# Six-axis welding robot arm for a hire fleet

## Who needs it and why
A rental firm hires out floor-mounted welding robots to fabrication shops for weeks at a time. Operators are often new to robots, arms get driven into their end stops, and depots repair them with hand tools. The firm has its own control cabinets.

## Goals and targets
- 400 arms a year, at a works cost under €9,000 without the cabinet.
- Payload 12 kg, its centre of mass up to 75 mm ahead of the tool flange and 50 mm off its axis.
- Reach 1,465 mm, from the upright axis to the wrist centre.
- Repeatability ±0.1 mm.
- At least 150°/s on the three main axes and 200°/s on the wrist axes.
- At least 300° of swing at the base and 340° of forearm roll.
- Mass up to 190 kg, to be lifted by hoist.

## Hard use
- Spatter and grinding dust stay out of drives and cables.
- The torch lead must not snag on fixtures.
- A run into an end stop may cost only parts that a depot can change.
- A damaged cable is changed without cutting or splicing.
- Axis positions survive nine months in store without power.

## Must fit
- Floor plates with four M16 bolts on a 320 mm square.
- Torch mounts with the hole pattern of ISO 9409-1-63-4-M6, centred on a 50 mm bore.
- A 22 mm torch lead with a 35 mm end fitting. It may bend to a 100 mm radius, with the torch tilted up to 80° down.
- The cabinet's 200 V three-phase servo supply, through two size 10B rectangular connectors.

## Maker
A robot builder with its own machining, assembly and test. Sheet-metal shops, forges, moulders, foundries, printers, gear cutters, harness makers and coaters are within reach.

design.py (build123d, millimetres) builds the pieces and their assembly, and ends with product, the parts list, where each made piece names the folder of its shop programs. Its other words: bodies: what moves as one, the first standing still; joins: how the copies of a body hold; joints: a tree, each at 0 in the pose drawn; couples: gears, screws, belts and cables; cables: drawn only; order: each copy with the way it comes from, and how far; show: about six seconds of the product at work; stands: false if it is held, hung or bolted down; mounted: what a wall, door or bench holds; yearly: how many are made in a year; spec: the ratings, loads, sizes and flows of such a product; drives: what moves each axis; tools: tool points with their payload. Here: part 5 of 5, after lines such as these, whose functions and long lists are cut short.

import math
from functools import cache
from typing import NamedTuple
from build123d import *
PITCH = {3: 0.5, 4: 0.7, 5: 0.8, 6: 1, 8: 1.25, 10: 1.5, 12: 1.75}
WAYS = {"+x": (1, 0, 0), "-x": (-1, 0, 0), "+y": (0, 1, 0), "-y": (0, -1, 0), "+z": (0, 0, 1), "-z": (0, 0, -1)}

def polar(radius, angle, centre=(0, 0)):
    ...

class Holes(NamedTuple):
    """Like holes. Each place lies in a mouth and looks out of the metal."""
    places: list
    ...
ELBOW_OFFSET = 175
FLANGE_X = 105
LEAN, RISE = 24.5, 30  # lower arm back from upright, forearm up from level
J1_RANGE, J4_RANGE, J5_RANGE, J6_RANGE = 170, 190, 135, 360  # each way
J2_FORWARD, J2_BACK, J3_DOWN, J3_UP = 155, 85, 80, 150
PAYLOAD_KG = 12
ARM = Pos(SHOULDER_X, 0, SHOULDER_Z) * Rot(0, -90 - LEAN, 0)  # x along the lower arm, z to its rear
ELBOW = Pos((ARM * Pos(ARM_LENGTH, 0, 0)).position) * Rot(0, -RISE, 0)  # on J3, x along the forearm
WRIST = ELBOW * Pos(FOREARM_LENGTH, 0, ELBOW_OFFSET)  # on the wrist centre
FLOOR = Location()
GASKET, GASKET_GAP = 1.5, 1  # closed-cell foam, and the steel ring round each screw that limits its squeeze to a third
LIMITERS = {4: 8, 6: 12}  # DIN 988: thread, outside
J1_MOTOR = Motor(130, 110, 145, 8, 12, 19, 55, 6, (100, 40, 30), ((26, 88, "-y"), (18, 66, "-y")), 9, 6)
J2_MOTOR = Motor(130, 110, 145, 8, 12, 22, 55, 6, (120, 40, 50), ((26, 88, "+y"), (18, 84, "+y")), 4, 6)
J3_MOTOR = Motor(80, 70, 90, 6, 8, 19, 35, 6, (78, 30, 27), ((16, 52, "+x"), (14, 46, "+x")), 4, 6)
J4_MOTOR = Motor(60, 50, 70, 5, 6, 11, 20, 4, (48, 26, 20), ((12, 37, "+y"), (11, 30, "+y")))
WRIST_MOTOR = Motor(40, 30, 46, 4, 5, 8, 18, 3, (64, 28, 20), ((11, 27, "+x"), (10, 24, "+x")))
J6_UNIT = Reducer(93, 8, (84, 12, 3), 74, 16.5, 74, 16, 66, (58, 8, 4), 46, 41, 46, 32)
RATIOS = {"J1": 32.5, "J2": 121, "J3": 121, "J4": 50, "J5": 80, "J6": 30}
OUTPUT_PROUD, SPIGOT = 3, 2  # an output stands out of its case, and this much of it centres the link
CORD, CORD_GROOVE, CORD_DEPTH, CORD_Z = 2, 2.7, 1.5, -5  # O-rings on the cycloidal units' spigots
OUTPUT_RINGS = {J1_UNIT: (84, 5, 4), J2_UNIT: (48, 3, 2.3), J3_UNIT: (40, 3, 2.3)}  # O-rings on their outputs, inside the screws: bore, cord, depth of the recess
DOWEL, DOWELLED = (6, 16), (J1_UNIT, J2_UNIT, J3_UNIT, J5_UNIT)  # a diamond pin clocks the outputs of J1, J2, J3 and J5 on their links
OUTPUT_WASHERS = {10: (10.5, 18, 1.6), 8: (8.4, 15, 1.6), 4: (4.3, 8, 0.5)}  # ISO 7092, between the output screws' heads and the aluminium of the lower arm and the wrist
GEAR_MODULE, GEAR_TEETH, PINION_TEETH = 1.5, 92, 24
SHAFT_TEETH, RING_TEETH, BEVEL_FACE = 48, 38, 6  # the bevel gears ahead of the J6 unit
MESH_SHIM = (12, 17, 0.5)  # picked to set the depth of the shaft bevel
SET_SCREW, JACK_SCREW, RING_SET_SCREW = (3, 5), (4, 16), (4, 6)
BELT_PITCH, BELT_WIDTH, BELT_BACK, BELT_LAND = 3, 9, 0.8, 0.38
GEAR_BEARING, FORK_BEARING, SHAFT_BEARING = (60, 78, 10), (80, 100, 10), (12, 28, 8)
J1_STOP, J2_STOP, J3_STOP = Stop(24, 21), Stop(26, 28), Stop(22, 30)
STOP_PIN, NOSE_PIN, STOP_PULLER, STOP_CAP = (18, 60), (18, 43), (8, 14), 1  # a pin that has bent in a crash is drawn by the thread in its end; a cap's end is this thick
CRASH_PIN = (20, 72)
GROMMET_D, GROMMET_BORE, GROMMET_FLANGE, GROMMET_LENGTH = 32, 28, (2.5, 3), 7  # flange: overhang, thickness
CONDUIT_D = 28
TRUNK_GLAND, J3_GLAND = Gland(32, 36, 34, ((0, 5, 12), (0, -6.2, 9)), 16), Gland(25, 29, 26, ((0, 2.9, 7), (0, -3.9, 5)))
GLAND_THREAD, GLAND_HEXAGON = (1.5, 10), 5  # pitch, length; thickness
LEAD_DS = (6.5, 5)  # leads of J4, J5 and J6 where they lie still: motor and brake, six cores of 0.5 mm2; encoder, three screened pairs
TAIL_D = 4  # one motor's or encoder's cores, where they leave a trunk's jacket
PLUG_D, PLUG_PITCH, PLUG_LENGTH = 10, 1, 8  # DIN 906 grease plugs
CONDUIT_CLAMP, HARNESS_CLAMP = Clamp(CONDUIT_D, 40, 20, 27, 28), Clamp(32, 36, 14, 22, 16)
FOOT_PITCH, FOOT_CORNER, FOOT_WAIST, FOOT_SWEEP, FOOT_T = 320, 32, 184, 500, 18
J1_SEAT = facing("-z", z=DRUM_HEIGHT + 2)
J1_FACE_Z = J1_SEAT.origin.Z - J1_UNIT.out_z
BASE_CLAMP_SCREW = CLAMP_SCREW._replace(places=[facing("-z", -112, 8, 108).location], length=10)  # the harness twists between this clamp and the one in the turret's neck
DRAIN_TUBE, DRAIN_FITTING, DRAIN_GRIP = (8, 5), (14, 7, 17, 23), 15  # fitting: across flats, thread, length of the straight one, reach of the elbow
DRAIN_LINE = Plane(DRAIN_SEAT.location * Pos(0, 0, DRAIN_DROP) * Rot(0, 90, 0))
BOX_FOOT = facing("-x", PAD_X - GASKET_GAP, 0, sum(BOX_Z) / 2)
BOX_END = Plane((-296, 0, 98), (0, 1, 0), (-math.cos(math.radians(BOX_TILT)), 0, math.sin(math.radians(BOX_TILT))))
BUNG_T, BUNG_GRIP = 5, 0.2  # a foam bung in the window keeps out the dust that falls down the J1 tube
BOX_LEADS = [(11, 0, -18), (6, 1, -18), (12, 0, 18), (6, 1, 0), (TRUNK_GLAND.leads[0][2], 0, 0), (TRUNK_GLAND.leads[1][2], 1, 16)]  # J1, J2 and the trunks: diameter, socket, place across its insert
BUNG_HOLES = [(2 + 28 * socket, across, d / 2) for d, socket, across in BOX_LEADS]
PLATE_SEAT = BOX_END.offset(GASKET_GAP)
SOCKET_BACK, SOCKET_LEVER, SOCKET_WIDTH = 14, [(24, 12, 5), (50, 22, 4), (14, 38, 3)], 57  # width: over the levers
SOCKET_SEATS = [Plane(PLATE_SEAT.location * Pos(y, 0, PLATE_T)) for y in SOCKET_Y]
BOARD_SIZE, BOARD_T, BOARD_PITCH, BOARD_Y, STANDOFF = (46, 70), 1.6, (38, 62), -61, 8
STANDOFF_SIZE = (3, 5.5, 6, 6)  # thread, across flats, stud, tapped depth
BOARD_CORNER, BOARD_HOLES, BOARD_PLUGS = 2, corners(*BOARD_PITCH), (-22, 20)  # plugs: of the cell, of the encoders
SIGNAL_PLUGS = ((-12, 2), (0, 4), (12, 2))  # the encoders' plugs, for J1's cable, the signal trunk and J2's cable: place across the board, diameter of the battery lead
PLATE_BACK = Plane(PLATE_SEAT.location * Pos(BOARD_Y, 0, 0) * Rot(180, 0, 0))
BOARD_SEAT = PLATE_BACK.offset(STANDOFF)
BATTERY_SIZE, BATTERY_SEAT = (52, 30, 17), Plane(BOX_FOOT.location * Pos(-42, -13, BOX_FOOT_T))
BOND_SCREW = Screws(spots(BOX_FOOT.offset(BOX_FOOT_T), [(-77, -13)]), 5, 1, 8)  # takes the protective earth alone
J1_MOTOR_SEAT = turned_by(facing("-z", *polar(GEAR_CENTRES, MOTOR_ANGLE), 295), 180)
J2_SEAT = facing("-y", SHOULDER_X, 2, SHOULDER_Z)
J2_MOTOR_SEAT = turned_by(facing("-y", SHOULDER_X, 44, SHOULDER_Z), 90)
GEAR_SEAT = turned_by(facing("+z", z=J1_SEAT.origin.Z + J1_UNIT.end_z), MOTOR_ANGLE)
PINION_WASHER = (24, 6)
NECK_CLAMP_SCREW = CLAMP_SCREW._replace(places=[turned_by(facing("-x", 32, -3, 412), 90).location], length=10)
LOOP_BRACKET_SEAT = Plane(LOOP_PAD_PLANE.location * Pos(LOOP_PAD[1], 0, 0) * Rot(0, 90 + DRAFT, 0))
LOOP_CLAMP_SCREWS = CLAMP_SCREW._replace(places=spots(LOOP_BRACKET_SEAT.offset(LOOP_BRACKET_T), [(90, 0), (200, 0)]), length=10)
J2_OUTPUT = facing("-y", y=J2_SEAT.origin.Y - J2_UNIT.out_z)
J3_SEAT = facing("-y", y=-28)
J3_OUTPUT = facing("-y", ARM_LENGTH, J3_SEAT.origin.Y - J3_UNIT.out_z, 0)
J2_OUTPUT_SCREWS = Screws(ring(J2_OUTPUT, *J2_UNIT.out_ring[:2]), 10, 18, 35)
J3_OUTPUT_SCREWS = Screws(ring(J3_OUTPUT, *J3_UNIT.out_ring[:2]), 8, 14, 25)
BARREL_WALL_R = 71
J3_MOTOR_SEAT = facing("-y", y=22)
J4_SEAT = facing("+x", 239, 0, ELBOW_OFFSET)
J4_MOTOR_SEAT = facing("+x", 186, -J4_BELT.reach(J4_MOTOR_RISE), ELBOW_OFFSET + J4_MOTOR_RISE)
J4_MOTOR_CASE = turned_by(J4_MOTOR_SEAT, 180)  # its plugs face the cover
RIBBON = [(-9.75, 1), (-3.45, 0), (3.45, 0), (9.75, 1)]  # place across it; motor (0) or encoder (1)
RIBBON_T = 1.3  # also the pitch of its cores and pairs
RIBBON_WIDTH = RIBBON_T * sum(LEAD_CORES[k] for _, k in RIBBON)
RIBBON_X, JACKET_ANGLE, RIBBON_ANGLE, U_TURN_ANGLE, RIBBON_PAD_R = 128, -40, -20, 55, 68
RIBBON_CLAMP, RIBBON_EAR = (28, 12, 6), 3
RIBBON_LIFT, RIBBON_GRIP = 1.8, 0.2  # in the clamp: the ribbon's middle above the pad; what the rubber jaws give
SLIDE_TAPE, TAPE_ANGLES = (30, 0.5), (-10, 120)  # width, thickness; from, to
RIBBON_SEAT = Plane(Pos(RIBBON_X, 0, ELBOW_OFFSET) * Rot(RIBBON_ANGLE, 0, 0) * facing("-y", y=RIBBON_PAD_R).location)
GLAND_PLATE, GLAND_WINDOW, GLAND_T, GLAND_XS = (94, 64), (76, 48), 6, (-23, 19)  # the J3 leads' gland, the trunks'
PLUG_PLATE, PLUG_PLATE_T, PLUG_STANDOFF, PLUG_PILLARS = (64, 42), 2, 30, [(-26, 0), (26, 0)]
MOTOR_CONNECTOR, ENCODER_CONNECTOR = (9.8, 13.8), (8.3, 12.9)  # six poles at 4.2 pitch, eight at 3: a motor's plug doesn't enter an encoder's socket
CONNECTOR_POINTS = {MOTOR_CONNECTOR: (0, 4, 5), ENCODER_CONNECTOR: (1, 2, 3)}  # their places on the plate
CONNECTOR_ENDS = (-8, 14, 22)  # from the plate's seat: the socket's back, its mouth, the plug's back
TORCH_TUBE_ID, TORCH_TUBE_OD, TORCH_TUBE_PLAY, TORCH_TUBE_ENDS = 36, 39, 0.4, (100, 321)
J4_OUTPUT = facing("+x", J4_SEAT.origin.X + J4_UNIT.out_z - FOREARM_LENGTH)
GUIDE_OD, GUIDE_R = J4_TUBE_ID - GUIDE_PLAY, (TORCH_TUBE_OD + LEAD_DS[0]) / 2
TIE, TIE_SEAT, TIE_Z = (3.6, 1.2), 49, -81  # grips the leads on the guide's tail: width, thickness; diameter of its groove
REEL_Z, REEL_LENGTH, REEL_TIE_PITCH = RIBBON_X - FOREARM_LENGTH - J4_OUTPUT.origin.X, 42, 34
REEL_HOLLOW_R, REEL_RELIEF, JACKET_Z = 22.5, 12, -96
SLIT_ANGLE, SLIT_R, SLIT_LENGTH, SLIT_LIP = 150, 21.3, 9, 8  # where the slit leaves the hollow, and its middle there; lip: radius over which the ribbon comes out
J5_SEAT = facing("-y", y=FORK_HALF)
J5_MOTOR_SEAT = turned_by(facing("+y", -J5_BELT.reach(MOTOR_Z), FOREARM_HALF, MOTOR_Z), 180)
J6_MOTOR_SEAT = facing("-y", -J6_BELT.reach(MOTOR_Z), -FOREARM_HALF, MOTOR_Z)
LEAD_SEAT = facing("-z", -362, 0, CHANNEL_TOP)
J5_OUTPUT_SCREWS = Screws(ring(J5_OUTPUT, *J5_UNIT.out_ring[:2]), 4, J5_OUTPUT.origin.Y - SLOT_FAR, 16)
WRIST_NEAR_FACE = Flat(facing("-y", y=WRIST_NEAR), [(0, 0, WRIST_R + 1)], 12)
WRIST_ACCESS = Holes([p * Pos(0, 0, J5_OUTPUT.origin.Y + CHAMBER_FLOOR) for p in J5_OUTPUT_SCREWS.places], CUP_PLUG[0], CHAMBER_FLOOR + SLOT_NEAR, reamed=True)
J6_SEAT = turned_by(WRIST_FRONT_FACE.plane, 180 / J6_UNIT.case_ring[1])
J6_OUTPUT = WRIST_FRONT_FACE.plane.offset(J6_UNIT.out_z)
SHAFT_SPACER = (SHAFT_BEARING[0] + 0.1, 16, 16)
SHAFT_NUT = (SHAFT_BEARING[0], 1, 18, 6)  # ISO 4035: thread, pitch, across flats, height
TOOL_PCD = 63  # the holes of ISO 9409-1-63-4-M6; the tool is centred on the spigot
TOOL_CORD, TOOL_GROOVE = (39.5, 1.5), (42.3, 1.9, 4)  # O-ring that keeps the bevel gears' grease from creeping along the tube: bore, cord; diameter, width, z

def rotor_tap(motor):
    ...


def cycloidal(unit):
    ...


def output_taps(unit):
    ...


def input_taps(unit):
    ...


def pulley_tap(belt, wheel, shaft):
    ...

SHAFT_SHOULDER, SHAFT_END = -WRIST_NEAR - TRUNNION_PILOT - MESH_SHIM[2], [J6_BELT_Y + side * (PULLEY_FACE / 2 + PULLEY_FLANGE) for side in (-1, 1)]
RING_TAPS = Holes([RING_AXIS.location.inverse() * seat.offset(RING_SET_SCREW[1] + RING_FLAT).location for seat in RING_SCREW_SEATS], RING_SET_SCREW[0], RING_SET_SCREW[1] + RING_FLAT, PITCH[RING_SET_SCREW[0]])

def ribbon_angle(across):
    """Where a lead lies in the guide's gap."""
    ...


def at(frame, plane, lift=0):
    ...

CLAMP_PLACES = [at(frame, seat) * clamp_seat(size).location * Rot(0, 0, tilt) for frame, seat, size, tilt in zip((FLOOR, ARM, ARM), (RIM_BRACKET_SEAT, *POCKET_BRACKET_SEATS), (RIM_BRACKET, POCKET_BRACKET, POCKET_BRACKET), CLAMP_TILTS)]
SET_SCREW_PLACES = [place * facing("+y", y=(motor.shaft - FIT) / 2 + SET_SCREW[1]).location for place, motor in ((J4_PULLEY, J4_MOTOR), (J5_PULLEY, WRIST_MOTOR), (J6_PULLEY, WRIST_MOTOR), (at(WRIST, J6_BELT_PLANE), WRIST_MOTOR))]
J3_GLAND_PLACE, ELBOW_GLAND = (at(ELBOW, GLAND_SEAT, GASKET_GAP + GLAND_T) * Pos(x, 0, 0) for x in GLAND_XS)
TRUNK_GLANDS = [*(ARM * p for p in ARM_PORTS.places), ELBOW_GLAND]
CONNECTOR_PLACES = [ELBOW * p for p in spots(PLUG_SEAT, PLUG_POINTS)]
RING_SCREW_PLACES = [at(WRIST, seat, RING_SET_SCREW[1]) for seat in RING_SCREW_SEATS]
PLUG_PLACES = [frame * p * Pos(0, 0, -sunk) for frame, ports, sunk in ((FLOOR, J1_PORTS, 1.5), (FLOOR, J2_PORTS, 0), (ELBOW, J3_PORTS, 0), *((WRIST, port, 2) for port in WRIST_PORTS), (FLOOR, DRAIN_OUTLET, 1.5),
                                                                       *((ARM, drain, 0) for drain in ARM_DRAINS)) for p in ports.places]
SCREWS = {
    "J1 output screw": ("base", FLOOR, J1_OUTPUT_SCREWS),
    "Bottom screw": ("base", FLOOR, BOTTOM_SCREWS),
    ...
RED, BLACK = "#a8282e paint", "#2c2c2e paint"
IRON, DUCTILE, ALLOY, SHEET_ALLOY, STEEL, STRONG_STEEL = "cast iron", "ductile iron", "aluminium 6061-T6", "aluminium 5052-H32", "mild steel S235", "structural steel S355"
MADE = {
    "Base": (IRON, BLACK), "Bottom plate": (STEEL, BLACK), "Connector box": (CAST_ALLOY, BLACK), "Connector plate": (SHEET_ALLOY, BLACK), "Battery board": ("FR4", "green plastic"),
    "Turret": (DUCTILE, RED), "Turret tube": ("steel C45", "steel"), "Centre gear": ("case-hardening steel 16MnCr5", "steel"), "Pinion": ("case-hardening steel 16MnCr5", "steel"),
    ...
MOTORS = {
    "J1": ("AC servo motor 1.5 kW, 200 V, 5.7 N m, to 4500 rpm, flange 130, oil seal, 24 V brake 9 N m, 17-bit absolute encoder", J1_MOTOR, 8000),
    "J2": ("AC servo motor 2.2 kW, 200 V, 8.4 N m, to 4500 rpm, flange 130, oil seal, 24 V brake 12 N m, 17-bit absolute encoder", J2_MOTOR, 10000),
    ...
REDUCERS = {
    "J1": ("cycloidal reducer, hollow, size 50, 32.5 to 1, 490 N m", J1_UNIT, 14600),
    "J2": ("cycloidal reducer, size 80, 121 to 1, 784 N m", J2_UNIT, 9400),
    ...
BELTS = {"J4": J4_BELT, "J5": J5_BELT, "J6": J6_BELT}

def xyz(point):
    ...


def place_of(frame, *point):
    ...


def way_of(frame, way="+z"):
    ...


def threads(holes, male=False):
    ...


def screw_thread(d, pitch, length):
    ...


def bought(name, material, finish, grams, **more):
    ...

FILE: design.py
def bought_pieces():
    steel, urethane = "steel C45", "TPU"
    for joint, (name, motor, grams) in MOTORS.items():
        yield joint + " stator", bought(name, ALLOY, BLACK, 0.55 * grams)
        yield joint + " rotor", bought(name, steel, "steel", 0.22 * grams, threads=threads(rotor_tap(motor)) if motor.end_tap else [])
        yield joint + " brake", bought(name, steel, BLACK, 0.19 * grams)
        yield joint + " encoder", bought(name, "PA6-GF30", "black plastic", 0.04 * grams)
    for joint, (name, unit, grams) in REDUCERS.items():
        case, output, shaft = (0.38, 0.58, 0.04) if cycloidal(unit) else (0.46, 0.47, 0.07)
        yield joint + " reducer case", bought(name, steel, "blackened steel", case * grams)
        yield joint + " reducer output", bought(name, steel, "steel", output * grams, threads=threads(output_taps(unit)))
        yield joint + " reducer input", bought(name, steel, "steel", shaft * grams, threads=threads(input_taps(unit)) if unit.end_ring else [])
        if cycloidal(unit):
            yield joint + " O-ring", {"bought": f"ORING {unit.body - 2 * CORD_DEPTH:g}x{CORD}"}
            yield joint + " output O-ring", {"bought": "ORING {}x{}".format(*OUTPUT_RINGS[unit])}
    for joint, belt in BELTS.items():
        shaft = (J4_MOTOR if joint == "J4" else WRIST_MOTOR).shaft
        yield joint + " belt", bought(f"timing belt round-tooth 3 mm, {BELT_WIDTH} wide, endless, {belt.teeth * BELT_PITCH} long, {belt.teeth} teeth", "rubber", "black rubber", 0.066 * belt.teeth, flexible=True)
        yield joint + " motor pulley", bought(f"timing pulley HTD 3M, {belt.driver} teeth, 9 mm belt, bore {shaft}, keyway", ALLOY, "aluminium", 0.6 * belt.driver, threads=threads(pulley_tap(belt, 1, shaft)))
        yield joint + " driven pulley", bought(f"timing pulley HTD 3M, {belt.driven} teeth, 9 mm belt, " + (f"bore {shaft}, keyway" if joint == "J6" else "flange mounted"), ALLOY, "aluminium", 0.7 * belt.driven, threads=threads(pulley_tap(belt, 0, shaft)) if joint == "J6" else [])
    for part, kind, size, rating, grams in (("Gear", "thin section", GEAR_BEARING, 11.4, 104), ("Fork", "thin section", FORK_BEARING, 15, 150), ("Shaft", "deep groove ball", SHAFT_BEARING, 5.4, 22)):
        for side in ("inner", "outer"):
            yield f"{part} bearing {side} ring", bought("{} bearing {} x {} x {}, radial, sealed, C3, {} kN".format(kind, *size, rating), "bearing steel 100Cr6", "steel", grams / 2)
    bevel = f"hardened and lapped spiral bevel gear, module {GEAR_MODULE}, "
    thread, pitch, _, height = SHAFT_NUT
    yield "Shaft bevel gear", bought(bevel + f"{SHAFT_TEETH} teeth, with a shank of {thread}", steel, "steel", 250, threads=threads(Holes([Pos(0, 0, SHAFT_END[0])], thread, height + 2, pitch), male=True))
    yield "Ring bevel gear", bought(bevel + f"{RING_TEETH} teeth, bore {J6_UNIT.end_d}, tapped for two set screws", steel, "steel", 125, threads=threads(RING_TAPS))
    yield "Ring set screw", {"bought": "ISO4026 M{}x{}".format(*RING_SET_SCREW)}
    yield "Bevel shim", bought("shim ring {} x {} x {}, steel".format(*MESH_SHIM), steel, "steel", 0.4)
    yield "Shaft spacer", bought("ground spacer sleeve {} x {} x {}, steel".format(*SHAFT_SPACER), steel, "steel", 12)
    yield "Shaft nut", {"bought": f"ISO4035 M{thread}x{pitch}"}
    yield "Cup plug", bought("cup plug DIN 443, 8", STEEL, "zinc steel", 0.6)
    yield "Diamond pin", bought("diamond locating pin {} x {}, hardened and ground, head e7, press shank p6".format(*DOWEL), "bearing steel 100Cr6", "steel", 2.8)
    yield "Flange O-ring", {"bought": "ORING {}x{}".format(*TOOL_CORD)}
    yield "Tube seal", bought("rotary shaft seal 45 x 62 x 8, type A, nbr", "rubber", "black rubber", 25)
    for joint, stop, pin, finish in (("J1", J1_STOP, CRASH_PIN, "black rubber"), ("J2", J2_STOP, STOP_PIN, "#8c2026 plastic"), ("J3", J3_STOP, STOP_PIN, "black rubber")):
        yield joint + " stop sleeve", bought(f"urethane pin cap {stop.d} x {stop.length} for a pin of {pin[0]}, 90 Shore A", urethane, finish, 0.001 * (stop.d ** 2 - pin[0] ** 2) * stop.length)
    for name, d in (("Limiter", 4), ("Box limiter", 6)):
        yield name, bought(f"shim ring {d} x {LIMITERS[d]} x {GASKET_GAP}, steel, DIN 988", steel, "steel", 0.018 * d ** 2)
    yield "Pinion washer", bought("shaft end washer {} x 6.6 x {}, hardened, 300 HV".format(*PINION_WASHER), steel, "blackened steel", 19.7)
    yield "Earth washer", {"bought": "ISO7089 M6"}
    for joint, d in (("J2", J2_OUTPUT_SCREWS.d), ("J3", J3_OUTPUT_SCREWS.d), ("J5", J5_OUTPUT_SCREWS.d)):
        yield joint + " output washer", bought("hardened washer ISO 7092 {} x {} x {}, 300 HV".format(*OUTPUT_WASHERS[d]), steel, "blackened steel", 0.002 * d ** 3)
    yield "Bond washer", {"bought": "ISO7089 M5"}
    yield "Jack screw", {"bought": "ISO4026 M{}x{}".format(*JACK_SCREW)}
    yield "Conduit clamp", bought("conduit clamp, bore 28, with hinged strap", "PA6-GF30", "black plastic", 24)
    yield "Harness clamp", bought(f"cable bundle clamp, bore {HARNESS_CLAMP.bore}, with hinged ratchet strap", "PA6-GF30", "black plastic", 11)
    yield "Ribbon clamp", bought(f"hinged clamp with rubber jaws for flat cable to {math.ceil(RIBBON_WIDTH)} wide and {RIBBON_T} thick", "PA6-GF30", "black plastic", 3)
    yield "Slide tape", bought("self-adhesive UHMW-PE slide tape, {} wide, {} thick, acrylic adhesive on a corona-treated back".format(*SLIDE_TAPE), "UHMW-PE", "white plastic", 2, flexible=True)
    for name in ("Cable tie", "Reel tie"):
        yield name, bought(f"heat-stabilised nylon cable tie, {TIE[0]} wide, 200 long", "PA6", "black plastic", 0.9)
    for name, size, kind in (("Trunk", TRUNK_GLAND, f"conduit fitting for corrugated conduit of {CONDUIT_D}, with cable gland"), ("J3", J3_GLAND, "cable gland")):
        thread = f"M{size.thread} x {GLAND_THREAD[0]}"
        yield name + " gland", bought(f"{kind} {thread}, nylon, IP68, with strain relief and a slit insert for cables of " + " and ".join(str(d) for *_, d in size.leads), "PA6", "black plastic", size.thread * size.length / 36,
                                      threads=[screw_thread(size.thread, *GLAND_THREAD)])
    yield "Lead grommet", bought(f"open rubber grommet for a {GROMMET_D} mm hole, bore {GROMMET_BORE}", "rubber", "black rubber", 3)
    yield "Blanking plug", bought(f"push-in rubber blanking plug for a {TORCH_TUBE_ID} mm hole", "rubber", "black rubber", 6)
    for name, kind in (("elbow", "swivelling elbow"), ("fitting", "straight")):
        yield "Drain " + name, bought(f"push-in fitting M{PLUG_D} x {PLUG_PITCH} taper, {DRAIN_TUBE[0]} mm tube, {kind}, nickel-plated brass", "brass", "steel", 20, threads=[screw_thread(PLUG_D, PLUG_PITCH, DRAIN_FITTING[1])])
    yield "Drain tube", bought("polyurethane tube {} x {}, oil-resistant".format(*DRAIN_TUBE), urethane, "black plastic", 4, tube=DRAIN_TUBE[0])
    yield "Power socket", bought("rectangular connector, size 10B bulkhead housing with latch levers and flange gasket, modular insert of 9 poles 40 A, 12 poles 10 A and earth, 250 V", "aluminium A380", BLACK, 260)
    yield "Signal socket", bought("rectangular connector, size 10B bulkhead housing with latch levers and flange gasket, 42 poles and screen, 10 A", "aluminium A380", BLACK, 230)
    for name, kind in (("socket", "snap-in panel socket"), ("plug", "free plug")):
        yield "Elbow " + name, bought(f"latching crimp connector, {kind}, 6 poles at 4.2 pitch, keyed, 9 A, 600 V", "PA6", "white plastic", 3)
        yield "Encoder " + name, bought(f"latching crimp connector, {kind}, 8 poles at 3 pitch, keyed, 5 A, 250 V", "PA6", "black plastic", 2)
    yield "Battery", bought("lithium battery pack 3.6 V 5.2 Ah, primary cells in a holder, with fuse, lead and plug", "ABS", "blue plastic", 48)
    for name, length in (("Standoff", STANDOFF), ("Plug standoff", PLUG_STANDOFF)):
        yield name, bought(f"male-female hexagon standoff M3 x {length} + 6, 5.5 across flats, brass", "brass", "brass", 0.22 * length,
                           threads=[*threads(Holes([Pos(0, 0, length)], 3, 6, PITCH[3])), {"male": True, "d": 3, "pitch": PITCH[3], "from": [0, 0, -1.5 * PITCH[3]], "to": [0, 0, -STANDOFF_SIZE[2]]}])
    yield "Grease plug", bought("taper screw plug DIN906 M10x1, steel, hexagon socket 5", STEEL, "blackened steel", 3.9, threads=[screw_thread(PLUG_D, PLUG_PITCH, PLUG_LENGTH)])
    yield "Set screw", {"bought": "ISO4026 M{}x{}".format(*SET_SCREW)}
    for name, (_, _, pattern) in SCREWS.items():
        painted = name in ("Hub screw", "Near cover screw", "Far cover screw")
        yield name, {"bought": f"{pattern.kind} M{pattern.d}x{pattern.length}", "finish": RED if painted else "blackened steel"}


def copies(*names):
    """Copies by name: "Turret" is its first copy, a screw's name gives all of them, "Limiter 1 2" the numbered ones."""
    out = []
    for name in names:
        words = name.split()
        numbers = [w for w in words if w.isdigit()] or range(1, len(SCREWS[name][2].places) + 1 if name in SCREWS else 2)
        out += [" ".join(w for w in words if not w.isdigit()) + f"-{n}" for n in numbers]
    return out


def washers(joint):
    return f"{joint} output washer " + " ".join(str(k + 1) for k in range(len(SCREWS[joint + " output screw"][2].places)))


SOCKETS, PLUGS = ([f"{kind} {half} {k}" for kind in ("Elbow", "Encoder") for k in (1, 2, 3)] for half in ("socket", "plug"))
CUP_PLUGS = "Cup plug 1 2 3 4 5 6 7 8"


def motor_case(name, copy=1):
    return [f"{name} {part} {copy}" for part in ("stator", "brake", "encoder")]


BODIES = {
    "base": [],
    "turret": ["Turret", "J1 reducer case", "J1 O-ring", "Gear bearing outer ring", "Tube seal", *motor_case("J1"), "Nose pin", "Rim block", "Rim bracket", "Conduit bracket", "Conduit clamp 1 4 5", "J2 reducer case", "J2 O-ring", *motor_case("J2"),
               "Stop pin 1 2", "J2 stop sleeve 1 2", "Harness clamp 2", "Grease plug 1 2 3 4"],
    "J1 input": ["J1 reducer input", "Centre gear", "Gear bearing inner ring"],
    "J1 rotor": ["J1 rotor", "Pinion", "Pinion washer"],
    "J2 rotor": ["J2 rotor", "J2 reducer input"],
    "lower arm": ["Lower arm", "J2 reducer output", "J3 reducer output", "J2 output O-ring", "J3 output O-ring", "Diamond pin 2 3", "Grease plug 10 11", "Shoulder hub cover", "Elbow hub cover", "Pocket bracket 1 2", "Conduit clamp 2 3",
                  "Trunk gland 1 2", washers("J2"), washers("J3")],
    "elbow": ["Elbow housing", "J3 reducer case", "J3 O-ring", *motor_case("J3"), "Stop pin 3 4", "J3 stop sleeve 1 2", "J4 reducer case", *motor_case("J4"), "Motor bracket", "Jack screw 1 2 3 4", "J4 belt", "Gland gasket", "Gland plate",
              "Trunk gland 3", "J3 gland", "Plug standoff 1 2", "Plug plate", *SOCKETS, *PLUGS, "Torch bush", "Blanking plug", "Ribbon clamp", "Slide tape", "Elbow gasket", "Elbow cover", "Limiter 7 8 9 10 11 12 13 14", "Grease plug 5 6"],
    "J3 rotor": ["J3 rotor", "J3 reducer input"],
    "J4 input": ["J4 reducer input", "J4 driven pulley"],
    "J4 rotor": ["J4 rotor", "J4 motor pulley", "Set screw 1"],
    "forearm": ["Forearm", "J4 reducer output", "Forearm tube", "Lead guide", "Torch tube", "Cable tie", "Reel tie 1 2", "J5 reducer case", *motor_case("Wrist", 1), *motor_case("Wrist", 2), "Motor plate 1 2", "J5 belt", "J6 belt", "Fork bearing outer ring", "Bearing retainer", "Side gasket 1 2",
                "Near cover", "Far cover", "Limiter 15 16 17 18 19 20 21 22 23 24 25 26", "Wrist cap 1 2", "Lead grommet"],
    "J5 input": ["J5 reducer input", "J5 driven pulley"],
    "J5 rotor": ["Wrist rotor 1", "J5 motor pulley", "Set screw 2"],
    "J6 rotor": ["Wrist rotor 2", "J6 motor pulley", "Set screw 3"],
    "wrist": ["Wrist body", "J5 reducer output", "Diamond pin 4", washers("J5"), CUP_PLUGS, "Wrist tube", "Trunnion", "Fork bearing inner ring", "Shaft bearing outer ring 1 2", "J6 reducer case", "Grease plug 7 8"],
    "J6 shaft": ["Shaft bevel gear", "Bevel shim 1 2", "Shaft bearing inner ring 1 2", "Shaft spacer", "Shaft nut", "J6 driven pulley", "Set screw 4"],
    "J6 input": ["J6 reducer input", "Ring bevel gear", "Ring set screw 1 2"],
    "flange": ["Tool flange", "Flange O-ring", "J6 reducer output"],
}
# The grommet and the blanking plug also catch behind their holes with a lip
PRESSED = [("Turret tube", "Base"), ("Tube seal", "Turret"), ("Gear bearing inner ring", "Centre gear"), ("Fork bearing inner ring", "Trunnion"), ("Shaft bearing outer ring 1", "Trunnion"), ("Shaft bearing outer ring 2", "Trunnion"),
           ("Wrist tube", "Wrist body"), ("Forearm tube", "Forearm"), ("Lead grommet", "Forearm"), ("Blanking plug", "Torch bush"), ("Nose pin", "Turret"), ("Harness bung", "Connector box"),
           *((f"Cup plug {k + 1}", "Wrist body") for k in range(len(WRIST_ACCESS.places))), ("Crash pin", "Base"), ("J1 stop sleeve", "Crash pin"),
           *((f"Diamond pin {k + 1}", link) for k, link in enumerate(("Base", "Lower arm", "Lower arm", "Wrist body"))),
           *((f"Stop pin {k + 1}", link) for k, link in enumerate(("Turret", "Turret", "Elbow housing", "Elbow housing"))),
           *((sleeve, f"Stop pin {k + 1}") for k, sleeve in enumerate(("J2 stop sleeve 1", "J2 stop sleeve 2", "J3 stop sleeve 1", "J3 stop sleeve 2")))]
SNAPPED = [pair for socket, plug in zip(SOCKETS, PLUGS) for pair in ((socket, "Plug plate"), (plug, socket))]
TIED = [(tie, "Lead guide") for tie in ("Cable tie", "Reel tie 1", "Reel tie 2")]
GLUED = [("Slide tape", "Elbow housing")]  # by its own acrylic adhesive; the wall is dressed smooth and given a primer first


def hinge(name, on, moves, place, way="+z", span=None):
    return {"name": name, "type": "hinge", "on": on, "moves": moves, "at": xyz(place.position), "axis": way_of(place, way), **({"range": span} if span else {})}


def spinner(name, on, place, way="+z"):
    return hinge(name, on, name, place, way)


def geared(follows, drive, ratio, follower, driver, **more):
    return {"follows": follows, "drive": drive, "ratio": ratio, "between": copies(follower, driver), **more}


def reduced(joint, follows, ratio):
    return geared(follows, joint, ratio, joint + " reducer input", joint + " reducer output", unit=True)


def belted(joint, drive):
    return {"follows": joint + " rotor", "drive": drive, "between": copies(joint + " motor pulley", joint + " driven pulley"), "belt": joint + " belt-1"}


def drive(joint, motor, copy, rated, peak, speed, **more):
    return {"joint": joint, "by": copies(f"{motor} stator {copy}", f"{motor} rotor {copy}"), "rated": rated, "peak": peak, "speed": speed, "brake": True, **more}


J3_POSE = RISE - LEAN
JOINTS = [
    hinge("J1", "base", "turret", Pos(0, 0, J1_FACE_Z), span=[-J1_RANGE, J1_RANGE]),
    hinge("J2", "turret", "lower arm", at(ARM, J2_OUTPUT), span=[-J2_FORWARD - LEAN, J2_BACK - LEAN]),
    hinge("J3", "lower arm", "elbow", at(ARM, J3_OUTPUT), span=[-J3_DOWN - J3_POSE, J3_UP - J3_POSE]),
    hinge("J4", "elbow", "forearm", at(WRIST, J4_OUTPUT), span=[-J4_RANGE, J4_RANGE]),
    hinge("J5", "forearm", "wrist", WRIST, "-y", [-J5_RANGE, J5_RANGE]),
    hinge("J6", "wrist", "flange", at(WRIST, J6_OUTPUT), span=[-J6_RANGE, J6_RANGE]),
    spinner("J1 input", "turret", at(FLOOR, GEAR_SEAT)),
    spinner("J1 rotor", "turret", at(FLOOR, J1_MOTOR_SEAT), "-z"),
    spinner("J2 rotor", "turret", at(FLOOR, J2_MOTOR_SEAT)),
    spinner("J3 rotor", "elbow", at(ELBOW, J3_MOTOR_SEAT)),
    spinner("J4 input", "elbow", at(ELBOW, J4_SEAT)),
    spinner("J4 rotor", "elbow", at(ELBOW, J4_MOTOR_SEAT)),
    spinner("J5 input", "forearm", at(WRIST, J5_SEAT)),
    spinner("J5 rotor", "forearm", at(WRIST, J5_MOTOR_SEAT), "-z"),
    spinner("J6 input", "wrist", at(WRIST, J6_SEAT)),
    spinner("J6 shaft", "wrist", at(WRIST, WRIST_NEAR_FACE.plane)),
    spinner("J6 rotor", "forearm", at(WRIST, J6_MOTOR_SEAT)),
]
COUPLES = [
    reduced("J1", "J1 input", RATIOS["J1"]), geared("J1 rotor", "J1 input", -GEAR_TEETH / PINION_TEETH, "Pinion", "Centre gear"),
    reduced("J2", "J2 rotor", RATIOS["J2"]),
    reduced("J3", "J3 rotor", -RATIOS["J3"]),
    reduced("J4", "J4 input", -RATIOS["J4"]), belted("J4", "J4 input"),
    reduced("J5", "J5 input", -RATIOS["J5"]), belted("J5", "J5 input"),
    reduced("J6", "J6 input", -RATIOS["J6"]), geared("J6 shaft", "J6 input", -RING_TEETH / SHAFT_TEETH, "Shaft bevel gear", "Ring bevel gear"), belted("J6", "J6 shaft"),
]


def cable(d, finish, *legs):
    """Each leg is a body, a place and, where it matters, the way the cable runs there."""
    points, through = [Vector(leg[1]) for leg in legs], []
    for k, (body, point, *way) in enumerate(legs):
        steps = [(b - a).normalized() for a, b in zip(points[max(k - 1, 0):k + 1], points[max(k, 1):k + 2])]
        through.append([body, xyz(point), xyz((Vector(way[0]) if way else sum(steps, Vector())).normalized())])
    return {"d": d, "finish": finish, "through": through}


def leg(body, frame, point, way=None):
    return (body, place_of(frame, *point), *([way_of(frame, way)] if way else []))


def into_plug(body, frame, motor, k):
    return leg(body, frame, motor.plug_end(k), tuple(-Vector(WAYS[motor.plugs[k][2]])))


def bundled(d, angle):
    """Where a cable lies in a harness clamp."""
    return polar((HARNESS_CLAMP.bore - d) / 2, angle)


def riser(k, angle):
    """From a socket's insert through the box and its bung, the base's clamp and the turret's tube."""
    d, socket, across = BOX_LEADS[k]
    (x, y), (u, v) = polar(12, angle), bundled(d, angle)
    start = SOCKET_SEATS[socket].location * Pos(0, across, -SOCKET_BACK)
    return [leg("base", start, (0, 0, 0), "-z"), *(leg("base", BOX_FOOT.location, (*BUNG_HOLES[k][:2], z), "-z") for z in (BUNG_T, 0)), leg("base", BASE_CLAMP_SCREW.places[0], (0, -v, HARNESS_CLAMP.height + u), "+x"),
            leg("base", FLOOR, (x - 44, y, 81 - x), "+x"), leg("base", FLOOR, (x, y, 132), "+z"), leg("turret", FLOOR, (x, y, 290), "+z")]


def through_neck(d, angle):
    u, v = bundled(d, angle)
    return leg("turret", FLOOR, NECK_CLAMP_SCREW.places[0].position + Vector(u - HARNESS_CLAMP.height, v, HARNESS_CLAMP.width / 4), "+z")


def along(body, frame, *heights, way="+z"):
    """Places on a frame's z, for a conduit and the leads beside each other in it."""
    return [(body, frame * Pos(0, 0, z), way) for z in heights]


def free(body, point, way):
    return body, Plane(point, Vector(1, 0, 0).cross(Vector(way)), way).location, "+z"


LOOP_CLAMPS = [place * Pos(0, 0, CONDUIT_CLAMP.height) * Rot(0, 90, 0) * Rot(0, 0, -90) for place in LOOP_CLAMP_SCREWS.places]
GLAND_MOUTH = (TRUNK_GLAND.length - TRUNK_GLAND.conduit, TRUNK_GLAND.length)
# Behind the shoulder and behind the elbow; each loop is long enough for its joint's whole range
J2_LOOP = [*along("turret", LOOP_CLAMPS[0], -CONDUIT_CLAMP.width / 2), *along("turret", LOOP_CLAMPS[1], CONDUIT_CLAMP.width / 2), free("turret", (-8, 330, 506), (-0.8, 1, 0.5)), free("turret", (-84, 358, 608), (-0.4, -0.4, 1)),
           free("lower arm", (-72, 200, 682), (0.3, -1, 0)), *along("lower arm", TRUNK_GLANDS[0], *GLAND_MOUTH[::-1], way="-z")]
J3_LOOP = [*along("lower arm", TRUNK_GLANDS[1], *GLAND_MOUTH), free("lower arm", (-120, 125, 830), (-0.55, 1, 0.45)), free("elbow", (-158, 230, 970), (0.15, 0.3, 1)), free("elbow", (-76, 232, 1076), (1, -0.5, 0.4)),
           *along("elbow", TRUNK_GLANDS[2], *GLAND_MOUTH[::-1], way="-z")]


def in_loop(loop, side=0):
    return [leg(body, frame, (0, side, 0), way) for body, frame, way in loop]


def trunk_end(k, way="-z"):
    return leg("elbow", ELBOW_GLAND, (0, TRUNK_GLAND.leads[k][1], -GLAND_THREAD[1]), way)


def trunk(finish, socket, angle):
    """Runs through the J2 conduit, inside the lower arm and through the J3 conduit into the elbow. A gland grips it at each wall."""
    _, side, d = TRUNK_GLAND.leads[socket]
    low, high = (place * Pos(0, side, 0) for place in TRUNK_GLANDS[:2])
    inside = -GLAND_THREAD[1]
    return cable(d, finish, *riser(4 + socket, angle), through_neck(d, angle), *in_loop(J2_LOOP, side),
                 leg("lower arm", low, (0, 0, inside), "-z"), leg("lower arm", low, (44, 0, -54), "+x"), leg("lower arm", high, (-44, 0, -54), "+x"), leg("lower arm", high, (0, 0, inside), "+z"),
                 *in_loop(J3_LOOP, side), trunk_end(socket))


def tail(finish, k, connector):
    """The cores of one motor or encoder, from their trunk's end to their plug."""
    return cable(TAIL_D, finish, trunk_end(k, None), leg("elbow", CONNECTOR_PLACES[connector], (0, 0, CONNECTOR_ENDS[2]), "-z"))


def j3_lead(finish, k):
    """A branch of its trunk, which turns out again through the J3 gland and ends in the motor's plug."""
    gland, turn = J3_GLAND_PLACE * Pos(0, J3_GLAND.leads[k][1], 0), (GLAND_XS[1] - GLAND_XS[0]) / 2
    over = [leg("elbow", ELBOW, (107, 130, 19), (-1, 0, -1)), leg("elbow", ELBOW, (85, 103, 3), (-0.2, -1, -0.1))] if k == 0 else []
    return cable(J3_GLAND.leads[k][2], finish, trunk_end(k), leg("elbow", gland, (turn, 0, -GLAND_THREAD[1] - turn), "-x"), leg("elbow", gland, (0, 0, -GLAND_THREAD[1]), "+z"), leg("elbow", gland, (0, 0, J3_GLAND.length), "+z"),
                 *over, into_plug("elbow", at(ELBOW, J3_MOTOR_SEAT), J3_MOTOR, k))


def from_socket(connector, angle):
    """Out of the socket's back, and round to run along the web's near wall."""
    place, bend = CONNECTOR_PLACES[connector], 3.1 * LEAD_DS[0]
    return leg("elbow", place, (0, 0, CONNECTOR_ENDS[0]), "-z"), leg("elbow", place, (*polar(bend, angle), CONNECTOR_ENDS[0] - bend), (*polar(1, angle), 0))


def j4_lead(finish, k, connector, angle):
    """Through the swelling under the side box, to the plugs behind the cover."""
    frame = at(ELBOW, J4_MOTOR_CASE)
    x, y, z = J4_MOTOR_CASE.from_local_coords(J4_MOTOR.plug_end(k))
    return cable(LEAD_DS[k], finish, *from_socket(connector, angle), leg("elbow", ELBOW, (168 - 17 * k, -12, 106), (-0.3, -0.5, 1)), leg("elbow", ELBOW, (153 - 28 * k, -46, 139), (-0.2 - 0.4 * k, -1, 0.6)),
                 leg("elbow", ELBOW, (x + 3 * k, y + 20, z - 20), (-0.3 * k, -1, 0)), into_plug("elbow", frame, J4_MOTOR, k))


def round_j4(body, x, radius, angle, way, ahead=0):
    return leg(body, ELBOW * Pos(x, 0, ELBOW_OFFSET) * Rot(angle, 0, 0), (0, radius, ahead), way)

def clock_spring(across):
    """One lead's cores in the ribbon: through the clamp, along the tape, round the U-turn and the reel, through the slit, and forward under the tongue."""
    x, outer, inner = RIBBON_X + across, BARREL_WALL_R - SLIDE_TAPE[1] - RIBBON_T / 2, (GUIDE_OD + RIBBON_T) / 2
    lip, bend = SLIT_LIP + RIBBON_T / 2, 4 * RIBBON_T
    slant = math.degrees(math.acos((SLIT_R - lip) / (inner - lip)))
    mouth, parted = SLIT_ANGLE + slant - 360, SLIT_ANGLE - math.degrees((bend + (RIBBON_WIDTH / 2 - across) / 2) / SLIT_R)
    clamp = [round_j4("elbow", x, RIBBON_PAD_R - RIBBON_LIFT, RIBBON_ANGLE, "+z", side * RIBBON_CLAMP[1] / 2) for side in (-1, 1)]
    u_turn = [*(round_j4("elbow", x, outer, a, "+z") for a in (U_TURN_ANGLE / 2, U_TURN_ANGLE)), round_j4("elbow", x, (outer + inner) / 2, U_TURN_ANGLE, "-y", (outer - inner) / 2)]
    wrap = [round_j4("forearm", x, inner, U_TURN_ANGLE + (mouth - U_TURN_ANGLE) * n / 4, "-z") for n in range(5)]
    slit = [round_j4("forearm", x, SLIT_R, SLIT_ANGLE, "-z", ahead) for ahead in (polar(inner - lip, slant)[1], 0)]
    return [*clamp, *u_turn, *wrap, *slit, *(round_j4("forearm", ahead, SLIT_R, parted, "+x") for ahead in (x + bend, RIBBON_X + REEL_LENGTH / 2))]


def wrist_lead(finish, strand, connector, angle, seat, *loop):
    """Round from its socket to the barrel, flat across J4, and round again through the lead guide and past the J6 motor's end. Its loop lets its motor be plugged outside the forearm."""
    across, k = RIBBON[strand]
    jackets = round_j4("elbow", RIBBON_X + across, RIBBON_PAD_R - LEAD_DS[0] / 2, JACKET_ANGLE, "+z"), leg("forearm", at(WRIST, J4_OUTPUT), (*polar(GUIDE_R, ribbon_angle(across)), JACKET_Z), "+z")
    (y, z), port, bend, level, side = polar(GUIDE_R, ribbon_angle(across)), LEAD_SEAT.origin.X, 3.1 * LEAD_DS[k], 54 + 10 * strand, 51
    hood = [((port - bend, y, z), "+x"), ((port, y, z + bend), "+z"), ((port, y, level - bend), "+z"), ((port, y + bend, level), "+y"), ((port, side - bend, level), "+y"), ((port + bend, side, level), "+x"), ((J6_MOTOR_SEAT.origin.X + 16, side, level), "+x")]
    return [cable(LEAD_DS[k], finish, *from_socket(connector, angle), jackets[0]),
            cable(RIBBON_T, finish, jackets[0], *clock_spring(across), jackets[1]),
            cable(LEAD_DS[k], finish, jackets[1], *(leg("forearm", WRIST, *point) for point in (*hood, *loop)), into_plug("forearm", at(WRIST, seat), WRIST_MOTOR, k))]


POWER, SIGNAL = "black rubber", "#2c2c2e plastic"
# Supply, all from the control cabinet, which holds the breaker, the fuses and the drivers' current limits, through the two sockets:
#   200 V three-phase from six servo drivers, limited to 28, 38, 17, 5.9, 4.3 and 4.3 A: power socket, J1 to J3 on the nine 40 A contacts and J4 to J6 on nine of the 10 A ones
#   protective earth: power socket, the bond screw in the box, and a core to each motor's housing
#   24 V, 3.6 A from six brake relays; the stop button and the two-channel stop circuit in the cabinet cut drivers and brakes: signal socket
#   5 V, 0.9 A and one RS-485 pair for each encoder, from its driver: signal socket
#   3.6 V, 0.6 mA from the battery through the battery board, to hold the encoders' count: each signal cable's battery pairs leave it at the signal socket, for a plug of their own on the board
# J1 and J2: a motor and brake cable (four cores of 1.5 and of 2.5 mm2, and a brake pair) and an encoder cable each. J3 to J6: the power trunk and the signal trunk to the elbow. There J3's branches go on to its motor's
# keyed plugs, and the other cores end in six plugs, whose sockets start two leads to each of J4, J5 and J6. Every plug passes the glands and the conduits, so that each trunk and each J4 lead is changed by itself, and the wrist's four leads together.
# A motor's plug carries U, V, W, earth and the brake pair; an encoder's carries 5 V, 0 V, the RS-485 pair, the battery pair and the screen, and has one pole spare.
# The brake cores cross from the signal socket to the motor cables inside the box
CABLES = [
    cable(BOX_LEADS[0][0], POWER, *riser(0, 170), leg("turret", FLOOR, (-55, 13, 329), (-1, 0.4, 0)), leg("turret", FLOOR, (-83, 16, 339), (-1, -0.2, 0.8)), into_plug("turret", at(FLOOR, J1_MOTOR_SEAT), J1_MOTOR, 0)),
    cable(6, SIGNAL, *riser(1, 122), through_neck(6, 122), leg("turret", FLOOR, (-28, 15, 455), "-x"), into_plug("turret", at(FLOOR, J1_MOTOR_SEAT), J1_MOTOR, 1)),
    cable(BOX_LEADS[2][0], POWER, *riser(2, 74), through_neck(BOX_LEADS[2][0], 74), leg("turret", FLOOR, (22, 51, 455), (0.3, 1, -0.1)), leg("turret", FLOOR, (57, 110, 446), (1, 0.9, 0.2)), into_plug("turret", at(FLOOR, J2_MOTOR_SEAT), J2_MOTOR, 0)),
    cable(6, SIGNAL, *riser(3, 26), through_neck(6, 26), leg("turret", FLOOR, (28, 34, 445), (0.3, 1, 0.1)), leg("turret", FLOOR, (63, 150, 433), (0.5, 1, 0.2)), into_plug("turret", at(FLOOR, J2_MOTOR_SEAT), J2_MOTOR, 1)),
    trunk(POWER, 0, 250),
    trunk(SIGNAL, 1, 322),
    *(cable(CONDUIT_D, "black plastic", *in_loop(loop)) for loop in (J2_LOOP, J3_LOOP)),  # corrugated conduits, which guide the trunks and keep spatter off them
    j3_lead(POWER, 0), j3_lead(SIGNAL, 1),
    *(tail(POWER, 0, connector) for connector in CONNECTOR_POINTS[MOTOR_CONNECTOR]), *(tail(SIGNAL, 1, connector) for connector in CONNECTOR_POINTS[ENCODER_CONNECTOR]),
    j4_lead(POWER, 0, 5, 5), j4_lead(SIGNAL, 1, 3, 20),
    *wrist_lead(SIGNAL, 0, 2, -75, J5_MOTOR_SEAT, ((-259, 22, 47), "-y"), ((-257, -8, 50), "-y")),
    *wrist_lead(POWER, 1, 0, -35, J5_MOTOR_SEAT),
    *wrist_lead(POWER, 2, 4, -50, J6_MOTOR_SEAT, ((-248, 12, 74), (0, -1, -0.1))),
    *wrist_lead(SIGNAL, 3, 1, -30, J6_MOTOR_SEAT, ((-233, -12, 86), "-y"), ((-251, -30, 86), "-x"), ((-269, -12, 83), (0, 1, -0.2)), ((-260, 16, 68), (0, 1, -0.3))),
    *(cable(1.6, finish, leg("base", BATTERY_SEAT.location, (-10 - across, 0, BATTERY_SIZE[2]), "+z"), leg("base", BOARD_SEAT.location, (-across, BOARD_PLUGS[0], BOARD_T), "-z")) for finish, across in (("red plastic", 1.25), ("black plastic", -1.25))),
    *(cable(d, SIGNAL, leg("base", BOARD_SEAT.location, (x, BOARD_PLUGS[1], BOARD_T), "+z"), leg("base", PLATE_SEAT.location, (-5, -30, x / 3 - 48), "+x"), leg("base", SOCKET_SEATS[1].location, (-11 - x / 3, -25, -SOCKET_BACK), "+z")) for x, d in SIGNAL_PLUGS),
    cable(3, "green plastic", leg("base", SOCKET_SEATS[0].location, (-11, 25, -SOCKET_BACK), "-z"), leg("base", BOND_SCREW.heads()[0], (0, 0, BOND_SCREW.d), "-z")),
]


def put(names, frame=FLOOR, way="+z", travel=300, **more):
    return {"put": [c for n in names.split(", ") for c in ([n] if n[0] == "@" else copies(n))], "from": way_of(frame, way), "travel": travel, **more}


def screw_in(name):
    _, frame, pattern = SCREWS[name]
    return put(name, frame * pattern.places[0], travel=pattern.length + 20)


def group(name, *steps):
    return {"group": name, "steps": list(steps)}


def unit(joint):
    return put(f"{joint} reducer case, {joint} reducer output, {joint} reducer input")


def motor(name, copy=1):
    return ", ".join([*motor_case(name, copy), f"{name} rotor {copy}"])


def set_screw(k):
    return put(f"Set screw {k}", SET_SCREW_PLACES[k - 1], travel=30)


def fitted(name, places, k):
    return put(f"{name} {k}", places[k - 1], travel=20)


def stops(joint, first):
    return [put(f"Stop pin {first} {first + 1}", way="-y"), put(f"{joint} stop sleeve 1 2", way="-y")]


def o_ring(joint, frame, seat):
    return put(joint + " O-ring", at(frame, seat), "-z", 80)


# The J4 belt is hung over the torch tube before the wrist motors' leads are plugged in. With the jack screws backed off it slips onto the J4 unit's pulley, which has no flange.
# Each limiter comes captive in its gasket. The wrist motors' leads are drawn through the lead guide before the torch tube shuts them in its gap. The harness is pulled in and the grease filled before the covers close
# The ribbon slides edgewise into the reel's slit before the guide is pushed home. It is tied and clamped at its two marks, with J4 at zero.
# The screws of the clamps in the lower arm's pockets take an angled key.
ORDER = [
    put("Base"), put("Turret tube"), put("J1 output O-ring, Diamond pin 1"), put("Harness clamp 1", way="-z"), screw_in("Base clamp screw"),
    group("J1 unit", unit("J1"), o_ring("J1", FLOOR, J1_SEAT), put("Centre gear"), screw_in("Gear screw"), put("Gear bearing inner ring, Gear bearing outer ring")),
    group("J1 motor", put(motor("J1")), put("Pinion", way="-z"), put("Pinion washer", way="-z"), screw_in("Pinion screw")),
    group("turret", put("Turret"), put("Tube seal", way="-z"), put("@J1 unit", way="-z"), screw_in("J1 case screw"), put("Nose pin", way="-z"),
          put("Harness clamp 2", way="+y"), screw_in("Neck clamp screw")),
    put("Crash pin"), put("J1 stop sleeve"), put("@turret"), screw_in("J1 output screw"), put("@J1 motor"), screw_in("J1 motor screw"),
    put("Conduit bracket", LOOP_BRACKET_SEAT.location, travel=100), screw_in("Conduit bracket screw"), put("Conduit clamp 4 5", LOOP_BRACKET_SEAT.location, travel=100), screw_in("Loop clamp screw"),
    {"put": ["Drain fitting-1"], "path": [way_of(DRAIN_LINE.location, (0, 0, -60)), [0, 0, -160]]}, put("Drain elbow", way="-z"), {"put": ["Drain tube-1"], "in_place": "wound"}, fitted("Grease plug", PLUG_PLACES, 9), put("Earth washer", travel=30), screw_in("Earth screw"),
    group("J2 unit", unit("J2"), o_ring("J2", FLOOR, J2_SEAT)),
    put("@J2 unit", way="-y"), screw_in("J2 case screw"), *[fitted("Grease plug", PLUG_PLACES, k) for k in (1, 2, 3, 4)], put(motor("J2"), way="+y"), screw_in("J2 motor screw"), screw_in("J2 input screw"), *stops("J2", 1),
    group("lower arm", put("Lower arm"), put("Trunk gland 1 2, Diamond pin 2 3, J2 output O-ring, J3 output O-ring", way="+y"), put("Grease plug 10 11", way="-y")),
    put("@lower arm", way="-y"), put(washers("J2"), way="-y"), screw_in("J2 output screw"),
    group("J3 unit", unit("J3"), o_ring("J3", ELBOW, J3_SEAT)),
    group("J4 unit", unit("J4"), put("J4 driven pulley", ELBOW, "-x"), screw_in("J4 pulley screw")),
    group("J4 motor", put(motor("J4")), put("Motor bracket", ELBOW, "+x"), screw_in("J4 motor screw"), put("J4 motor pulley", ELBOW, "+x"), set_screw(1), put("Jack screw 1 2 3 4", way="-y", travel=30)),
    group("gland", put("Gland plate"), put("Trunk gland 3, J3 gland", way="+y")),
    group("plug plate", put("Plug plate"), put(", ".join(SOCKETS), way="-y", travel=40)),
    group("elbow", put("Elbow housing"), put("@J3 unit", way="-y"), screw_in("J3 case screw"), put("Grease plug 5 6", way="+y"), put(motor("J3"), way="+y"), screw_in("J3 motor screw"), screw_in("J3 input screw"), *stops("J3", 3),
          put("Slide tape", ELBOW, "-y"), put("Ribbon clamp", at(ELBOW, RIBBON_SEAT)), screw_in("Ribbon clamp screw"), put("@J4 unit", ELBOW, "+x"), screw_in("J4 case screw"), put("Plug standoff 1 2", way="+y")),
    put("@elbow", way="+y"), put(washers("J3"), way="-y"), screw_in("J3 output screw"),
    group("forearm", put("Forearm"), {"put": ["Forearm tube-1"], "path": [way_of(WRIST, (110, 0, 0)), way_of(WRIST, (0, 0, -150))]}, put("Lead grommet", WRIST, "-z")), put("@forearm", WRIST, "+x"), screw_in("J4 output screw"),
    {"put": ["Lead guide-1"], "path": [way_of(WRIST, (195, 0, 0)), way_of(WRIST, (0, 0, -150))]}, screw_in("Guide screw"), put("Torch tube", ELBOW, "-x"), {"put": copies("Cable tie", "Reel tie 1 2"), "in_place": "tied"},
    put("Torch bush", ELBOW, "-x"), screw_in("Bush screw"), put("Blanking plug", ELBOW, "-x"), put("@J4 motor", way="-y"), {"put": ["J4 belt-1"], "in_place": "wound"}, screw_in("J4 bracket screw"),
    put("@plug plate", way="+y"), screw_in("Plug plate screw"), put(", ".join(PLUGS), way="+y"), put("Gland gasket", way="+y"), put("Limiter 7 8 9 10", way="+y"), put("@gland", way="+y"), screw_in("Gland screw"),
    {**unit("J5"), "from": [0, -1, 0]}, screw_in("J5 case screw"),
    {"put": ["Wrist body-1"], "path": [way_of(WRIST, (0, -SPIGOT - 0.5, 0)), way_of(WRIST, (200, 0, 0))]},
    *({"put": copies(name), "path": [[0, -20, 0], way_of(WRIST, (0, 0, -150))]} for name in ("Diamond pin 4", washers("J5"))), screw_in("J5 output screw"), put(CUP_PLUGS, way="-y"), put("Wrist tube", WRIST, "+x"),
    group("J6 unit", unit("J6"), put("Ring bevel gear", WRIST, "-x"), *[fitted("Ring set screw", RING_SCREW_PLACES, k) for k in (1, 2)]), put("@J6 unit", WRIST, "+x"), screw_in("J6 case screw"),
    group("flange", put("Tool flange"), put("Flange O-ring", WRIST, "-x", 30)), put("@flange", WRIST, "+x"), screw_in("Flange screw"),
    group("trunnion", put("Trunnion"), put("Shaft bearing inner ring 1, Shaft bearing outer ring 1", way="+y"), put("Bevel shim 1", way="+y"), put("Shaft bevel gear", way="+y"), put("Shaft spacer", way="-y"),
          put("Shaft bearing inner ring 2, Shaft bearing outer ring 2", way="-y"), put("Bevel shim 2", way="-y"), put("Shaft nut", way="-y")),
    put("@trunnion", way="-y"), screw_in("Trunnion screw"), put("Fork bearing inner ring, Fork bearing outer ring", way="-y"), put("Bearing retainer", way="-y"), screw_in("Retainer screw"),
    *[fitted("Grease plug", PLUG_PLACES, k) for k in (7, 8)],
    group("J5 motor", put(motor("Wrist", 1)), put("Motor plate 1", way="+y"), screw_in("J5 motor screw"), put("J5 motor pulley", way="+y"), set_screw(2)),
    group("J6 motor", put(motor("Wrist", 2)), put("Motor plate 2", way="-y"), screw_in("J6 motor screw"), put("J6 motor pulley", way="-y"), set_screw(3)),
    put("J5 driven pulley", way="+y"), screw_in("J5 pulley screw"), put("@J5 motor", way="+y"), {"put": ["J5 belt-1"], "in_place": "wound"}, screw_in("J5 plate screw"),
    put("J6 driven pulley", way="-y"), set_screw(4), put("@J6 motor", way="-y"), {"put": ["J6 belt-1"], "in_place": "wound"}, screw_in("J6 plate screw"),
    put("Side gasket 1", way="-y"), put("Limiter 15 16 17 18 19 20", way="-y"), put("Near cover", way="-y"), screw_in("Near cover screw"), put("Wrist cap 1", way="-y"), screw_in("Near cap screw"),
    put("Side gasket 2", way="+y"), put("Limiter 21 22 23 24 25 26", way="+y"), put("Far cover", way="+y"), screw_in("Far cover screw"), put("Wrist cap 2", way="+y"), screw_in("Far cap screw"),
    put("Elbow gasket", way="-y"), put("Limiter 11 12 13 14", way="-y"), put("Elbow cover", way="-y"), screw_in("Elbow cover screw"),
    put("Shoulder hub cover, Elbow hub cover", way="-y"), screw_in("Hub screw"), put("Pocket bracket 1 2", way="-y"), screw_in("Pocket bracket screw"), put("Conduit clamp 2 3", way="-y"),
    *[{"put": [f"Pocket clamp screw-{k}"], "path": [way_of(CLAMP_PLACES[k], (0, 0, 54)), [0, -80, 0]]} for k in (1, 2)],
    put("Rim block", way="-x"), screw_in("Rim block screw"), put("Rim bracket", way="-y"), screw_in("Rim bracket screw"), put("Conduit clamp 1", way="-y"), screw_in("Rim clamp screw"),
    put("Foot gasket", way="-x"), put("Box limiter 1 2 3 4", way="-x"), group("box", put("Connector box"), put("Harness bung", way="+x")), put("@box", way="-x"), screw_in("Box screw"), put("Bond washer", way="-x", travel=20), screw_in("Bond screw"),
    {"put": ["Battery-1"], "path": [[-30, 0, 0], way_of(BOX_END.location, (0, 0, 150))]}, screw_in("Battery screw"),
    group("connectors", put("Connector plate"), put("Power socket, Signal socket", PLATE_SEAT.location), screw_in("Socket screw"), put("Standoff 1 2 3 4", PLATE_BACK.location), put("Battery board", PLATE_BACK.location), screw_in("Board screw")),
    put("Plate gasket", BOX_END.location), put("Limiter 1 2 3 4 5 6", BOX_END.location), put("@connectors", BOX_END.location), screw_in("Plate screw"), put("Bottom plate", way="-z"), screw_in("Bottom screw"),
]

product = {
    "name": "Six-axis welding arm, 12 kg, 1,465 mm",
    "yearly": 400,
    "pieces": {**{name: {"folder": name.lower().replace(" ", "_"), "material": material, "finish": finish} for name, (material, finish) in MADE.items()}, **dict(bought_pieces())},
    "bodies": {body: copies(*names, *(name for name, (on, *_) in SCREWS.items() if on == body)) for body, names in BODIES.items()},
    "joins": [[*copies(*pair), kind] for kind, pairs in (("press", PRESSED), ("snap", SNAPPED), ("tie", TIED), ("glue", GLUED)) for pair in pairs],
    "joints": JOINTS,
    "couples": COUPLES,
    # Rated and peak: within the reducer's rating, and within what the motor gives through the gearing after the drag of the unit's seals (J4 0.56, J5 0.33 and J6 0.14 N m at its input).
    "drives": [drive("J1", "J1", 1, 490, 1225, 169), drive("J2", "J2", 1, 784, 1960, 169), drive("J3", "J3", 1, 230, 612, 169), drive("J4", "J4", 1, 39, 98, 301), drive("J5", "Wrist", 1, 26, 74, 220),
               drive("J6", "Wrist", 2, 11, 33, 743, **{"with": "J5"})],
    "tools": [{"on": "Tool flange-1", "at": place_of(WRIST, FLANGE_X, 0, 0), "payload_kg": PAYLOAD_KG}],
    "cables": CABLES,
    "order": ORDER,
    "show": [
        {"move": {"J1": -45, "J2": -50, "J3": 5, "J4": 30, "J5": -60, "J6": -90}, "seconds": 1.5},
        {"move": {"J1": -35, "J2": -62, "J3": 2, "J4": 20, "J5": -50, "J6": -180}, "seconds": 0.6},
        {"move": {"J1": 35, "J2": -62, "J3": 2, "J4": -20, "J5": -50, "J6": 190}, "seconds": 2, "steady": True},
        {"move": {"J1": 45, "J2": -35, "J3": -20, "J4": -100, "J5": 70, "J6": 90}, "seconds": 1},
        {"move": {"J1": 0, "J2": 0, "J3": 0, "J4": 0, "J5": 0, "J6": 0}, "seconds": 1.2},
    ],
    "spec": {"grams": 165000, "volts": 200, "mates": [["Tool flange-1", f"PCD {TOOL_PCD}"], ["Base-1", f"holes {FOOT_PITCH}"]]},
    "stands": False,
    "mounted": ["Base-1"],
}
